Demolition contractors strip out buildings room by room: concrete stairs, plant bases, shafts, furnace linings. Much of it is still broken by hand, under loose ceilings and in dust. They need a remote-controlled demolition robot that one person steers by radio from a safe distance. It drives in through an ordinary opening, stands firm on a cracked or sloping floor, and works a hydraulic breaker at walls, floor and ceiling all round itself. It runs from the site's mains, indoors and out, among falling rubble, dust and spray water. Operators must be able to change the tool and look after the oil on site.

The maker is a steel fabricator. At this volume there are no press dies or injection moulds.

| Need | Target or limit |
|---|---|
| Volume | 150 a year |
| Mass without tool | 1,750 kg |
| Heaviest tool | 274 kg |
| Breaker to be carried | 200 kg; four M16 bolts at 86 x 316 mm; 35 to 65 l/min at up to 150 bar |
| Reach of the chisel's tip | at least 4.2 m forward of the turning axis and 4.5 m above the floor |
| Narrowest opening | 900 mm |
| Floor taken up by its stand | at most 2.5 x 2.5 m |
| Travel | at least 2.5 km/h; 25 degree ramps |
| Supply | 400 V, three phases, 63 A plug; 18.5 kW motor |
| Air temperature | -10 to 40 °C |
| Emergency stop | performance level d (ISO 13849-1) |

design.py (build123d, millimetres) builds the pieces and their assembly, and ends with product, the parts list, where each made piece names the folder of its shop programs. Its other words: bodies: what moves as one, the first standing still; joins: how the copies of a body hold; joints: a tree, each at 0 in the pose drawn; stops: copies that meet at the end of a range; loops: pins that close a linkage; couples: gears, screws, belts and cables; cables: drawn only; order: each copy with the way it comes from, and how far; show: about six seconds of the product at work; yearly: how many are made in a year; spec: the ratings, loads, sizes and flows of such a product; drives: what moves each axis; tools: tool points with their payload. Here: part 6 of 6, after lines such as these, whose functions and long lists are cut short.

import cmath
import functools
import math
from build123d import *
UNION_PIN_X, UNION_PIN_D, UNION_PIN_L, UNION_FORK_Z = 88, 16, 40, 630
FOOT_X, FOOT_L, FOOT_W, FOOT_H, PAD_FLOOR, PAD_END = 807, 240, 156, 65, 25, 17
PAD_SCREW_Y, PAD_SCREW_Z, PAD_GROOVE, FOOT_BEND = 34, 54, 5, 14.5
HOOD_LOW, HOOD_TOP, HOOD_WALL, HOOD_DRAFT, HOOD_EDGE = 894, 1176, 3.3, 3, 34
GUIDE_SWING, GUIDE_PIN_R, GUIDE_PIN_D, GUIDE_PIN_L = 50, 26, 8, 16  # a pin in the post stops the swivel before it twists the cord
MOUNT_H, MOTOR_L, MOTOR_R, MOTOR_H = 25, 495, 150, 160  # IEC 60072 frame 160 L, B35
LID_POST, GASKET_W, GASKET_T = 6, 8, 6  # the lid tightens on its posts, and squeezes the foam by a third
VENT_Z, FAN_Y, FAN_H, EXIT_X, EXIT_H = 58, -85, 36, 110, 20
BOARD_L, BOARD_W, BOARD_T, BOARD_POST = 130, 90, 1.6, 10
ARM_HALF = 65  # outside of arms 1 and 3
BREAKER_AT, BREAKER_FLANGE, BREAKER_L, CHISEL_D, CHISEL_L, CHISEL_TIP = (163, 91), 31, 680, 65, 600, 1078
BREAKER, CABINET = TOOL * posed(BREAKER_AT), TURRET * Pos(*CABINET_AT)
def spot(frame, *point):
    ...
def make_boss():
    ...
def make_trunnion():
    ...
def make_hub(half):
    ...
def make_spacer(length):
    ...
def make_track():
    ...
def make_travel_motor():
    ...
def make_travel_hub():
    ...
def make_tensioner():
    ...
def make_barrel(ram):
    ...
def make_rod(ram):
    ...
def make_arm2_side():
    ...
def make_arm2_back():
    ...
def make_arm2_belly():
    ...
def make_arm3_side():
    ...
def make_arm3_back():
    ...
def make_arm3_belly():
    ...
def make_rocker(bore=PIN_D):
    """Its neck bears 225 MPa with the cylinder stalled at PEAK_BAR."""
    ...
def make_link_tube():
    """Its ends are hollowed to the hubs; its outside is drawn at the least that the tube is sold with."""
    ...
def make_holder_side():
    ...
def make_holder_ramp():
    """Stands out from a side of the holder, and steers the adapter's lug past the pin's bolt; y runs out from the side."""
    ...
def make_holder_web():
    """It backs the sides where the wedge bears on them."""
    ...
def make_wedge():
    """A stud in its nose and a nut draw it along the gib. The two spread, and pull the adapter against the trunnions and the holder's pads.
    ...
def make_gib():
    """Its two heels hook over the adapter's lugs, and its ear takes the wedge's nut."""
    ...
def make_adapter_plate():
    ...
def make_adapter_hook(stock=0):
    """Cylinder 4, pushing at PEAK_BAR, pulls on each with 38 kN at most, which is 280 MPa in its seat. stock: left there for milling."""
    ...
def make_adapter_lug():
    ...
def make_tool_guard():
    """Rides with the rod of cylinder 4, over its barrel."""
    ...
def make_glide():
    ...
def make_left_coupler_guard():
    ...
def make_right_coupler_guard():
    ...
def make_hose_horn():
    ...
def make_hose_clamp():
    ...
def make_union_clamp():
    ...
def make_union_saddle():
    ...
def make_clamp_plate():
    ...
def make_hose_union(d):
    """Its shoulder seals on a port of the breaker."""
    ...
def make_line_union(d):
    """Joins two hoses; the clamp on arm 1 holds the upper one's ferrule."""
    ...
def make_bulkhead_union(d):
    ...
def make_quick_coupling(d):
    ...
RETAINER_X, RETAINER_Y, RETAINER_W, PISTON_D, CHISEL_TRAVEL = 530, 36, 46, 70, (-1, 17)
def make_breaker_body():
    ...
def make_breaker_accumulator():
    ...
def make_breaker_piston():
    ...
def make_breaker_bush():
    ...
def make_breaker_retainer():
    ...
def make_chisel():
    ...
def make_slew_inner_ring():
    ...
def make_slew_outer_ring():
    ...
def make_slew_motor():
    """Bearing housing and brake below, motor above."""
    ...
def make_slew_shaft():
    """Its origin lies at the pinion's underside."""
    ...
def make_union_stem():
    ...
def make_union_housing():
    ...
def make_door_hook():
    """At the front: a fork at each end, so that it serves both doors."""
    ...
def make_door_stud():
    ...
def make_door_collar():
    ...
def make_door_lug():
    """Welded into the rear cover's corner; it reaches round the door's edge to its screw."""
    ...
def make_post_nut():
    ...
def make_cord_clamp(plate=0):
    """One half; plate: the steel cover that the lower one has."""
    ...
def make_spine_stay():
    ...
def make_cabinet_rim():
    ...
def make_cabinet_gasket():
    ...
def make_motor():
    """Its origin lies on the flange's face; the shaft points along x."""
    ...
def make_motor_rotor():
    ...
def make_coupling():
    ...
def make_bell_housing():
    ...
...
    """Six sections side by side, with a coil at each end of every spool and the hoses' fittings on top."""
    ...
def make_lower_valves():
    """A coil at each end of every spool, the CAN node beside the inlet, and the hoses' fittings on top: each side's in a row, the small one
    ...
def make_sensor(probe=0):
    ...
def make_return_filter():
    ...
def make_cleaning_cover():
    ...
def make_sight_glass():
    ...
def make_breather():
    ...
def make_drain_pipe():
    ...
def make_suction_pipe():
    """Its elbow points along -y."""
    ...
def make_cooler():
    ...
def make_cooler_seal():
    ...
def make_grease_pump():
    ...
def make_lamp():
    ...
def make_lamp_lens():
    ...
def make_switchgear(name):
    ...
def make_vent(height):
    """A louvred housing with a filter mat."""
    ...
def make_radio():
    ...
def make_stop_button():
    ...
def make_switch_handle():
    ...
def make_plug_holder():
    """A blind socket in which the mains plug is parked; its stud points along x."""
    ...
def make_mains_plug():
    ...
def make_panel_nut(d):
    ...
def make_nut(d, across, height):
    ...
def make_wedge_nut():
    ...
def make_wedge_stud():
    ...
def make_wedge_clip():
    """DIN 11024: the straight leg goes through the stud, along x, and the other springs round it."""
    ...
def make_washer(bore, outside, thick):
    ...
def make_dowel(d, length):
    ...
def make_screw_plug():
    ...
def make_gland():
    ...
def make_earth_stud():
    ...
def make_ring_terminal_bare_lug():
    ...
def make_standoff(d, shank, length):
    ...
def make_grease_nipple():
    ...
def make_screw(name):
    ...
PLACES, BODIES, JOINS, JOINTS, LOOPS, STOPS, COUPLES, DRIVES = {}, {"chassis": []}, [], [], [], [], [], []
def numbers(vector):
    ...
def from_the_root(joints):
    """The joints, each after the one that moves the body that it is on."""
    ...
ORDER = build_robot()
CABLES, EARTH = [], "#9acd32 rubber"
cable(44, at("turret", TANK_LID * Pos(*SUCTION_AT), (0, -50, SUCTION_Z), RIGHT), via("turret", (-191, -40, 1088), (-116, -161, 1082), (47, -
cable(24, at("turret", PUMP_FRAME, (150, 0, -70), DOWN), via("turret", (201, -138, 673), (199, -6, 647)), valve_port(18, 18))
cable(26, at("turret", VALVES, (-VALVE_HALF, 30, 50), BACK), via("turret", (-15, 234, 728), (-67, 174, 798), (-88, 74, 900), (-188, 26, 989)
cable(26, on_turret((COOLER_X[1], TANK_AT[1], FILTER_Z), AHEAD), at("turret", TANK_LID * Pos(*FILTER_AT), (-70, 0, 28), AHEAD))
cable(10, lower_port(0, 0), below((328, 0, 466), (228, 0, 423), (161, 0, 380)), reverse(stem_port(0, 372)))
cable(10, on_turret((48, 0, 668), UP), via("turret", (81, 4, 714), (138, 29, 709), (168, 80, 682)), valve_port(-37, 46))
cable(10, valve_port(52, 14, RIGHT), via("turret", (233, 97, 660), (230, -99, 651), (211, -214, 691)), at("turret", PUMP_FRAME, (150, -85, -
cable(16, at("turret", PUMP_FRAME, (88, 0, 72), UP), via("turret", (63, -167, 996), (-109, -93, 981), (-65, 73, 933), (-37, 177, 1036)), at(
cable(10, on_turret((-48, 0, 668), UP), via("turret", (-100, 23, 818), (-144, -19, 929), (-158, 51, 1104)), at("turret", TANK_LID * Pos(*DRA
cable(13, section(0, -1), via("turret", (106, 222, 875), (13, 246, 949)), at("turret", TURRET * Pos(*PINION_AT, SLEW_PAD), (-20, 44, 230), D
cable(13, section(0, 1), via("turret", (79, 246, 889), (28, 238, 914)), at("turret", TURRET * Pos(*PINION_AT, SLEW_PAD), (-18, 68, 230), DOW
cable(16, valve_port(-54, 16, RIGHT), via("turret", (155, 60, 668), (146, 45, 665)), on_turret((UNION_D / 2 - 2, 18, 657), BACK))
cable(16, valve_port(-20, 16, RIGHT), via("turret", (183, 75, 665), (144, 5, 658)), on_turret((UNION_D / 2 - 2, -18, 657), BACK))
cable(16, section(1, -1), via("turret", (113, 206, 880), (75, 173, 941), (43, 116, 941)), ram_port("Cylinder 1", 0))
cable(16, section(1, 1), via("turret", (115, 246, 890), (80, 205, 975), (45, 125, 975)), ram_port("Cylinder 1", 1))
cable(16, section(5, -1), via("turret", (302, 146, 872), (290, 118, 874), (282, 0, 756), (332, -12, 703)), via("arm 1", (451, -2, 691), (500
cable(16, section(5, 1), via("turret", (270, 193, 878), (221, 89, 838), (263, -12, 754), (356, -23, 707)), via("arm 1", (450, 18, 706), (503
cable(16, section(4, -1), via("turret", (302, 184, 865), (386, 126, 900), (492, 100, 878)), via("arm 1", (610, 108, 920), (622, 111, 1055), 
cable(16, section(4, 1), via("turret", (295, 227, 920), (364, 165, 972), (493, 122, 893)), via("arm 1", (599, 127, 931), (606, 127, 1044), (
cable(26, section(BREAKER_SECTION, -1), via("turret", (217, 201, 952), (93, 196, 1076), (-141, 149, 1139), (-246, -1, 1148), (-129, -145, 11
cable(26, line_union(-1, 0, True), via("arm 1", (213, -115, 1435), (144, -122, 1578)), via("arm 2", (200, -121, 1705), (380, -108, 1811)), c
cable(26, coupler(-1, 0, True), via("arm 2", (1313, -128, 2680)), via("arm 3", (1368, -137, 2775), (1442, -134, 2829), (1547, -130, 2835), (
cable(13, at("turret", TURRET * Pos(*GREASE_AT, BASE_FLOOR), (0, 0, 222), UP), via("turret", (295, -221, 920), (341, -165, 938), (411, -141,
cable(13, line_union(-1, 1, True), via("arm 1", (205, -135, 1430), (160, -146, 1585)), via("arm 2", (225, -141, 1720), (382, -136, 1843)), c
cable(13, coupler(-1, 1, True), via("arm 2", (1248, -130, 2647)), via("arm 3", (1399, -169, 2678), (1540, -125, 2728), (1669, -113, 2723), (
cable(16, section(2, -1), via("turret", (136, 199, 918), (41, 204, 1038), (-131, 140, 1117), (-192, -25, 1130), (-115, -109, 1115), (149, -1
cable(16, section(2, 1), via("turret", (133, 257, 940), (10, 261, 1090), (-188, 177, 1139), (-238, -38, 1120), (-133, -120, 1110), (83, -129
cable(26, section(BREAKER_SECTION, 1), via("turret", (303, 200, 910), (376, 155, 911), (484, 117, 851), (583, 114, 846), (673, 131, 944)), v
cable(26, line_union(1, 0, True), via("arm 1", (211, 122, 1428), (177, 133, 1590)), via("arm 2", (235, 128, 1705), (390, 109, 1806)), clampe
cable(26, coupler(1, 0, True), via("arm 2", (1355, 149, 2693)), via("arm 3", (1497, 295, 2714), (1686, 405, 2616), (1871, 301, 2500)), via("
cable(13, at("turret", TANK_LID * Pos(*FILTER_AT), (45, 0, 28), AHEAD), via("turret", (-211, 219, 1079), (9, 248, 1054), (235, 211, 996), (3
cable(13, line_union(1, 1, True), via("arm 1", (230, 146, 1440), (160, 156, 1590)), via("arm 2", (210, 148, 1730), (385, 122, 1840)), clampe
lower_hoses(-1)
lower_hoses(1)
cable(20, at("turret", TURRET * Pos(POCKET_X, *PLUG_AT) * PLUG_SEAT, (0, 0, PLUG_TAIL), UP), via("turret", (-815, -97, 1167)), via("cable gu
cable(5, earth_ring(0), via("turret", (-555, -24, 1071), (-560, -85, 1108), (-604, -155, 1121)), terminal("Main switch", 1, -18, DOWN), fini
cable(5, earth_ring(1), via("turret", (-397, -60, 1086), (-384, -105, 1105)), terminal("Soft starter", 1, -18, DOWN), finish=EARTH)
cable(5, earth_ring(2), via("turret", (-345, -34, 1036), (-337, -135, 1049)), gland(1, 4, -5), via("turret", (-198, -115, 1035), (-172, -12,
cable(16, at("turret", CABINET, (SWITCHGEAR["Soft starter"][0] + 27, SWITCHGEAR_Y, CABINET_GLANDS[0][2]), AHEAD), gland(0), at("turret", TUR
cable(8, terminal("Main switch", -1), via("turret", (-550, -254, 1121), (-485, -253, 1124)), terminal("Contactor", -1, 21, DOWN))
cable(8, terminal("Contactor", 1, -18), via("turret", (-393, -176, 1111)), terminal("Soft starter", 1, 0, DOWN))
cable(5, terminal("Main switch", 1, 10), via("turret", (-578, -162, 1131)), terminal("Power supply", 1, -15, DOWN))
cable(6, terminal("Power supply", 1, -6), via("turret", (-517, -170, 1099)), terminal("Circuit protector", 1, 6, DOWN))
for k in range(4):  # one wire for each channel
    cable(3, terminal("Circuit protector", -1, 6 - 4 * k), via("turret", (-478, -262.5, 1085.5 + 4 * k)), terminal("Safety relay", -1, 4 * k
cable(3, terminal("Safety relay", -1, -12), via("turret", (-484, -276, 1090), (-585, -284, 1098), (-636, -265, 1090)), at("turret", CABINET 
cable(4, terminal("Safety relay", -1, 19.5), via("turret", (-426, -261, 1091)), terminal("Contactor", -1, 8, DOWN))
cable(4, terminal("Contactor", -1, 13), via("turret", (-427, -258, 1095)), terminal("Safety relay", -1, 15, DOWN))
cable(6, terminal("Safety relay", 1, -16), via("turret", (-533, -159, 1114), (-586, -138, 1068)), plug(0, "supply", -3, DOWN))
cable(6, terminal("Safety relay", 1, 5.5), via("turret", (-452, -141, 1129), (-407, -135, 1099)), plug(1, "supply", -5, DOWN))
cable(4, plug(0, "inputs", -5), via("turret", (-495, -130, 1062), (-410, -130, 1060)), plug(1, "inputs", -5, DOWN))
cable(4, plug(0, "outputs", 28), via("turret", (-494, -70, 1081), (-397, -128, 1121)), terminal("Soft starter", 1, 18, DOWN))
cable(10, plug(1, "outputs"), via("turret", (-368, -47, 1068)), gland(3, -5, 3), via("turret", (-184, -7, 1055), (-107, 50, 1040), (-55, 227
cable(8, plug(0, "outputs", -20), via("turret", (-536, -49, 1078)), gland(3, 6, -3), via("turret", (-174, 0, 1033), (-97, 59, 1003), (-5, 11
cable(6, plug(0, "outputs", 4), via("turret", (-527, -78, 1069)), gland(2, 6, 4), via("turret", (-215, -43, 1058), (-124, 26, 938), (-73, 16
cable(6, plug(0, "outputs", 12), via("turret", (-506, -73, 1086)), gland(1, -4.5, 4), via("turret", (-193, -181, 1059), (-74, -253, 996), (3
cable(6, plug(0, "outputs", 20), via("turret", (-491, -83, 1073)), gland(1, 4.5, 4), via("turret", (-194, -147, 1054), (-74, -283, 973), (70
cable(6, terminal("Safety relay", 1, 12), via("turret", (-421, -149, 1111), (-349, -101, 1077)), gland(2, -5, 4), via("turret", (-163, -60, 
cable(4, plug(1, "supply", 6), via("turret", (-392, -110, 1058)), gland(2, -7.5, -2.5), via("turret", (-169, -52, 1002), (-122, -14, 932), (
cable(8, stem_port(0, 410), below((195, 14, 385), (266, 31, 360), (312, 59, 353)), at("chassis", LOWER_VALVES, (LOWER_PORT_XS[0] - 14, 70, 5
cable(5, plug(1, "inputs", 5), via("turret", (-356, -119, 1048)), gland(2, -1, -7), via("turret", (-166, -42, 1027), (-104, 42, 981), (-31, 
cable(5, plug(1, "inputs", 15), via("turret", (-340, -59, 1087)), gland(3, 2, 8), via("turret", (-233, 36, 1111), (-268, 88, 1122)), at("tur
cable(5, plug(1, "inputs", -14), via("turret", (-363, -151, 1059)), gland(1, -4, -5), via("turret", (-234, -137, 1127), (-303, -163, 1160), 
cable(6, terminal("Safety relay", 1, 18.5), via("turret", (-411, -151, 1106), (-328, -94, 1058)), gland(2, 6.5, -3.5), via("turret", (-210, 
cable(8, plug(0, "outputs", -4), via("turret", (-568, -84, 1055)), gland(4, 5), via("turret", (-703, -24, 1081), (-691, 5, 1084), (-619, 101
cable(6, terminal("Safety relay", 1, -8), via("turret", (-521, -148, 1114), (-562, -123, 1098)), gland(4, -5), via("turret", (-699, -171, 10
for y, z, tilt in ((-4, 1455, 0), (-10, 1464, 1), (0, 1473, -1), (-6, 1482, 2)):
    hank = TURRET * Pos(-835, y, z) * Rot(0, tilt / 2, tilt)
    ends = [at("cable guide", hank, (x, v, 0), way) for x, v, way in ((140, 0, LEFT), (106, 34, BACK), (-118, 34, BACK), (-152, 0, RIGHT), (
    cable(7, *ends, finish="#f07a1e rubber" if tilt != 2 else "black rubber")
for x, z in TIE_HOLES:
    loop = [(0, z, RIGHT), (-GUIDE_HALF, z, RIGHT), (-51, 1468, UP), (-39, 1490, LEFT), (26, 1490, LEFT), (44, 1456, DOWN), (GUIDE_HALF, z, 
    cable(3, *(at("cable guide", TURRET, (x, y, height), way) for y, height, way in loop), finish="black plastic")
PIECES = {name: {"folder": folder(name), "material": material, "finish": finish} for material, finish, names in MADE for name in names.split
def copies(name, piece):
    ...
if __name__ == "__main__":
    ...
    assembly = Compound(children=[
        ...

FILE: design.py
        *copies("Arm 2 side", make_arm2_side()),  # Arm 2 side
        *copies("Arm 2 back", make_arm2_back()),  # Arm 2 back
        *copies("Arm 2 belly", make_arm2_belly()),  # Arm 2 belly
        *copies("Arm 3 side", make_arm3_side()),  # Arm 3 side
        *copies("Arm 3 back", make_arm3_back()),  # Arm 3 back
        *copies("Arm 3 belly", make_arm3_belly()),  # Arm 3 belly
        *copies("Arm hub", make_hub(ARM_HALF)),  # Arm hub
        *copies("Arm boss", make_boss()),  # Arm boss
        *copies("Rocker", make_rocker()),  # Rocker
        *copies("Link tube", make_link_tube()),  # Link tube
        *copies("Holder side", make_holder_side()),  # Holder side
        *copies("Holder web", make_holder_web()),  # Holder web
        *copies("Trunnion", make_trunnion()),  # Trunnion
        *copies("Wedge", make_wedge()),  # Wedge
        *copies("Gib", make_gib()),  # Gib
        *copies("Wedge stud", make_wedge_stud()),  # Wedge stud
        *copies("Wedge nut", make_wedge_nut()),  # Wedge nut
        *copies("Wedge clip", make_wedge_clip()),  # Wedge clip
        *copies("Holder ramp", make_holder_ramp()),  # Holder ramp
        *copies("Adapter plate", make_adapter_plate()),  # Adapter plate
        *copies("Adapter hook", make_adapter_hook()),  # Adapter hook
        *copies("Adapter lug", make_adapter_lug()),  # Adapter lug
        *copies("Tool guard", make_tool_guard()),  # Tool guard
        *copies("Union saddle", make_union_saddle()),  # Union saddle
        *copies("Union clamp", make_union_clamp()),  # Union clamp
        *copies("Left coupler guard", make_left_coupler_guard()),  # Left coupler guard
        *copies("Right coupler guard", make_right_coupler_guard()),  # Right coupler guard
        *copies("Hose horn", make_hose_horn()),  # Hose horn
        *copies("Clamp plate", make_clamp_plate()),  # Clamp plate
        *copies("Hose clamp", make_hose_clamp()),  # Hose clamp
        *copies("Pad spacer", make_spacer(PAD_END - PAD_GROOVE)),  # Pad spacer
        *copies("Hood spacer", make_spacer(HOOD_WALL)),  # Hood spacer
        *copies("Door hook", make_door_hook()),  # Door hook
        *copies("Door stud", make_door_stud()),  # Door stud
        *copies("Door collar", make_door_collar()),  # Door collar
        *copies("Door lug", make_door_lug()),  # Door lug
        *copies("Cabinet rim", make_cabinet_rim()),  # Cabinet rim
        *copies("Spine stay", make_spine_stay()),  # Spine stay
        *copies("Track", make_track()),  # Track
        *copies("Travel motor", make_travel_motor()),  # Travel motor
        *copies("Travel hub", make_travel_hub()),  # Travel hub
        *copies("Track tensioner", make_tensioner()),  # Track tensioner
        *copies("Lower valves", make_lower_valves()),  # Lower valves
        *copies("Leg cylinder barrel", make_barrel("Leg cylinder")),  # Leg cylinder barrel
        *copies("Leg cylinder rod", make_rod("Leg cylinder")),  # Leg cylinder rod
        *copies("Cylinder 1 barrel", make_barrel("Cylinder 1")),  # Cylinder 1 barrel
        *copies("Cylinder 1 rod", make_rod("Cylinder 1")),  # Cylinder 1 rod
        *copies("Cylinder 2 barrel", make_barrel("Cylinder 2")),  # Cylinder 2 barrel
        *copies("Cylinder 2 rod", make_rod("Cylinder 2")),  # Cylinder 2 rod
        *copies("Cylinder 3 barrel", make_barrel("Cylinder 3")),  # Cylinder 3 barrel
        *copies("Cylinder 3 rod", make_rod("Cylinder 3")),  # Cylinder 3 rod
        *copies("Cylinder 4 barrel", make_barrel("Cylinder 4")),  # Cylinder 4 barrel
        *copies("Cylinder 4 rod", make_rod("Cylinder 4")),  # Cylinder 4 rod
        *copies("Slew inner ring", make_slew_inner_ring()),  # Slew inner ring
        *copies("Slew outer ring", make_slew_outer_ring()),  # Slew outer ring
        *copies("Slew motor", make_slew_motor()),  # Slew motor
        *copies("Slew shaft", make_slew_shaft()),  # Slew shaft
        *copies("Union stem", make_union_stem()),  # Union stem
        *copies("Union housing", make_union_housing()),  # Union housing
        *copies("Union pin", make_dowel(UNION_PIN_D, UNION_PIN_L)),  # Union pin
        *copies("Screw plug", make_screw_plug()),  # Screw plug
        *copies("Motor", make_motor()),  # Motor
        *copies("Motor rotor", make_motor_rotor()),  # Motor rotor
        *copies("Coupling", make_coupling()),  # Coupling
        *copies("Bell housing", make_bell_housing()),  # Bell housing
        *copies("Pump", make_pump()),  # Pump
        *copies("Pump shaft", make_pump_shaft()),  # Pump shaft
        *copies("Motor mount", make_rubber_mount(50, MOUNT_H, 10, 15, 14)),  # Motor mount
        *copies("Motor rail", make_motor_rail()),  # Motor rail
        *copies("Main valves", make_main_valves()),  # Main valves
        *copies("Return filter", make_return_filter()),  # Return filter
        *copies("Breather", make_breather()),  # Breather
        *copies("Cleaning cover", make_cleaning_cover()),  # Cleaning cover
        *copies("Sight glass", make_sight_glass()),  # Sight glass
        *copies("Suction pipe", make_suction_pipe()),  # Suction pipe
        *copies("Grease pump", make_grease_pump()),  # Grease pump
        *copies("Lamp lens", make_lamp_lens()),  # Lamp lens
        *copies("Radio", make_radio()),  # Radio
        *copies("Cabinet fan", make_vent(FAN_H)),  # Cabinet fan
        *copies("Exit filter", make_vent(EXIT_H)),  # Exit filter
        *copies("Stop button", make_stop_button()),  # Stop button
        *copies("Standoff", make_standoff(3, 4.2, BOARD_POST)),  # Standoff
        *copies("Grease nipple", make_grease_nipple()),  # Grease nipple
        *copies("Breaker body", make_breaker_body()),  # Breaker body
        *copies("Breaker accumulator", make_breaker_accumulator()),  # Breaker accumulator
        *copies("Breaker piston", make_breaker_piston()),  # Breaker piston
        *copies("Breaker bush", make_breaker_bush()),  # Breaker bush
        *copies("Chisel", make_chisel()),  # Chisel
        *copies("Chisel retainer", make_breaker_retainer()),  # Chisel retainer
        *copies("Oil sensor", make_sensor(280)),  # Oil sensor
        *copies("Pressure sensor", make_sensor()),  # Pressure sensor
        *copies("Oil cooler", make_cooler()),  # Oil cooler
        *copies("Cooler seal", make_cooler_seal()),  # Cooler seal
        *copies("Work lamp", make_lamp()),  # Work lamp
        *copies("Mains plug", make_mains_plug()),  # Mains plug
        *copies("Plug holder", make_plug_holder()),  # Plug holder
        *copies("Post nut", make_post_nut()),  # Post nut
        *copies("Cord clamp", make_cord_clamp()),  # Cord clamp
        *copies("Cord clamp cap", make_cord_clamp(3)),  # Cord clamp cap
        *copies("Stop button nut", make_panel_nut(22)),  # Stop button nut
        *copies("Holder nut", make_panel_nut(40)),  # Holder nut
        *copies("Nut M8", make_nut(8, 13, 6.8)),  # Nut M8
        *copies("Nut M6", make_nut(6, 10, 5.2)),  # Nut M6
        *copies("Gland nut", make_nut(32, 41, 7)),  # Gland nut
        *copies("Cable gland", make_gland()),  # Cable gland
        *copies("Handle nut", make_panel_nut(22)),  # Handle nut
        *copies("Lid post", make_standoff(4, 7.1, LID_POST)),  # Lid post
        *copies("Drain pipe", make_drain_pipe()),  # Drain pipe
        *copies("Glide", make_glide()),  # Glide
        *copies("Switch handle", make_switch_handle()),  # Switch handle
        *copies("Cabinet gasket", make_cabinet_gasket()),  # Cabinet gasket
        *copies("Earth stud", make_earth_stud()),  # Earth stud
        *copies("Guide pin", make_dowel(GUIDE_PIN_D, GUIDE_PIN_L)),  # Guide pin
        *copies("Ring terminal", make_ring_terminal_bare_lug()),  # Ring terminal
        *copies("Hose union M24", make_hose_union(24)),  # Hose union M24
        *copies("Line union M24", make_line_union(24)),  # Line union M24
        *copies("Bulkhead union M24", make_bulkhead_union(24)),  # Bulkhead union M24
        *copies("Quick coupling M24", make_quick_coupling(24)),  # Quick coupling M24
        *copies("Union nut M24", make_panel_nut(24)),  # Union nut M24
        *copies("Hose union M18", make_hose_union(18)),  # Hose union M18
        *copies("Line union M18", make_line_union(18)),  # Line union M18
        *copies("Bulkhead union M18", make_bulkhead_union(18)),  # Bulkhead union M18
        *copies("Quick coupling M18", make_quick_coupling(18)),  # Quick coupling M18
        *copies("Union nut M18", make_panel_nut(18)),  # Union nut M18
        *copies("Main switch", make_switchgear("Main switch")),  # Main switch
        *copies("Contactor", make_switchgear("Contactor")),  # Contactor
        *copies("Soft starter", make_switchgear("Soft starter")),  # Soft starter
        *copies("Power supply", make_switchgear("Power supply")),  # Power supply
        *copies("Circuit protector", make_switchgear("Circuit protector")),  # Circuit protector
        *copies("Safety relay", make_switchgear("Safety relay")),  # Safety relay
        *copies("Pin bolt", make_screw("Pin bolt")),  # Pin bolt
        *copies("Bolt M16x35", make_screw("Bolt M16x35")),  # Bolt M16x35
        *copies("Bolt M16x50", make_screw("Bolt M16x50")),  # Bolt M16x50
        *copies("Bolt M16x60", make_screw("Bolt M16x60")),  # Bolt M16x60
        *copies("Washer M16", make_washer(17, 30, 3)),  # Washer M16
        *copies("Nut M16", make_nut(16, 24, 14.8)),  # Nut M16
        *copies("Bolt M12x25", make_screw("Bolt M12x25")),  # Bolt M12x25
        *copies("Bolt M10x30", make_screw("Bolt M10x30")),  # Bolt M10x30
        *copies("Bolt M10x25", make_screw("Bolt M10x25")),  # Bolt M10x25
        *copies("Bolt M10x20", make_screw("Bolt M10x20")),  # Bolt M10x20
        *copies("Bolt M6x12", make_screw("Bolt M6x12")),  # Bolt M6x12
        *copies("Screw M20x45", make_screw("Screw M20x45")),  # Screw M20x45
        *copies("Screw M12x60", make_screw("Screw M12x60")),  # Screw M12x60
        *copies("Screw M12x45", make_screw("Screw M12x45")),  # Screw M12x45
        *copies("Screw M12x35", make_screw("Screw M12x35")),  # Screw M12x35
        *copies("Screw M12x30", make_screw("Screw M12x30")),  # Screw M12x30
        *copies("Screw M8x60", make_screw("Screw M8x60")),  # Screw M8x60
        *copies("Screw M10x25", make_screw("Screw M10x25")),  # Screw M10x25
        *copies("Screw M8x16", make_screw("Screw M8x16")),  # Screw M8x16
        *copies("Bolt M12x20", make_screw("Bolt M12x20")),  # Bolt M12x20
        *copies("Bolt M6x50", make_screw("Bolt M6x50")),  # Bolt M6x50
        *copies("Button screw M8x20", make_screw("Button screw M8x20")),  # Button screw M8x20
        *copies("Button screw M8x16", make_screw("Button screw M8x16")),  # Button screw M8x16
        *copies("Button screw M8x12", make_screw("Button screw M8x12")),  # Button screw M8x12
        *copies("Button screw M4x8", make_screw("Button screw M4x8")),  # Button screw M4x8
        *copies("Button screw M3x6", make_screw("Button screw M3x6")),  # Button screw M3x6
    ])

ON_THE_FLOOR = {"arm 1": -17, "arm 2": -12, "arm 3": -9, "tool": -15.5}
BLOWS = [{"move": {"chisel": reach}, "seconds": 0.08} for reach in (CHISEL_TRAVEL[1] - 1, 0) * 3]

product = {
    "name": "Remote-controlled demolition robot with hydraulic breaker",
    "yearly": 150,
    "pieces": PIECES,
    "bodies": BODIES,
    "joins": JOINS,
    "joints": from_the_root(JOINTS),
    "stops": STOPS,
    "loops": LOOPS,
    "couples": COUPLES,
    "drives": DRIVES,
    "tools": [{"on": "Chisel-1", "at": numbers(spot(BREAKER, CHISEL_TIP, 0, 0)), "payload_kg": 74}],  # 274 kg of tool are allowed; the breaker is 200 of them
    "cables": CABLES,
    "order": ORDER,
    "show": [
        {"light": True, "seconds": 0.2},
        {"move": {"slew": 33, **ON_THE_FLOOR}, "seconds": 1.6},
        *BLOWS,
        {"move": {"slew": 80, "arm 1": -20, "arm 2": 0, "arm 3": 50, "tool": 6}, "seconds": 1.6},
        *BLOWS,
        {"move": {"slew": 0, "arm 1": 0, "arm 2": 0, "arm 3": 0, "tool": 0, "left track": 360, "right track": 360, "rear left leg": 62}, "seconds": 1.6},
        {"move": {"rear left leg": 0}, "seconds": 0.8},
    ],
    "spec": {
        "grams": 1975000,  # 1,750 kg, with 200 kg of breaker and about 25 of adapter; the pieces leave out oil and hoses
        "volts": 400,
        "watts": 18500,
        "use": "vehicle, outdoor",
        "celsius": [-10, 40],  # the lower figure is an estimate
    },
}
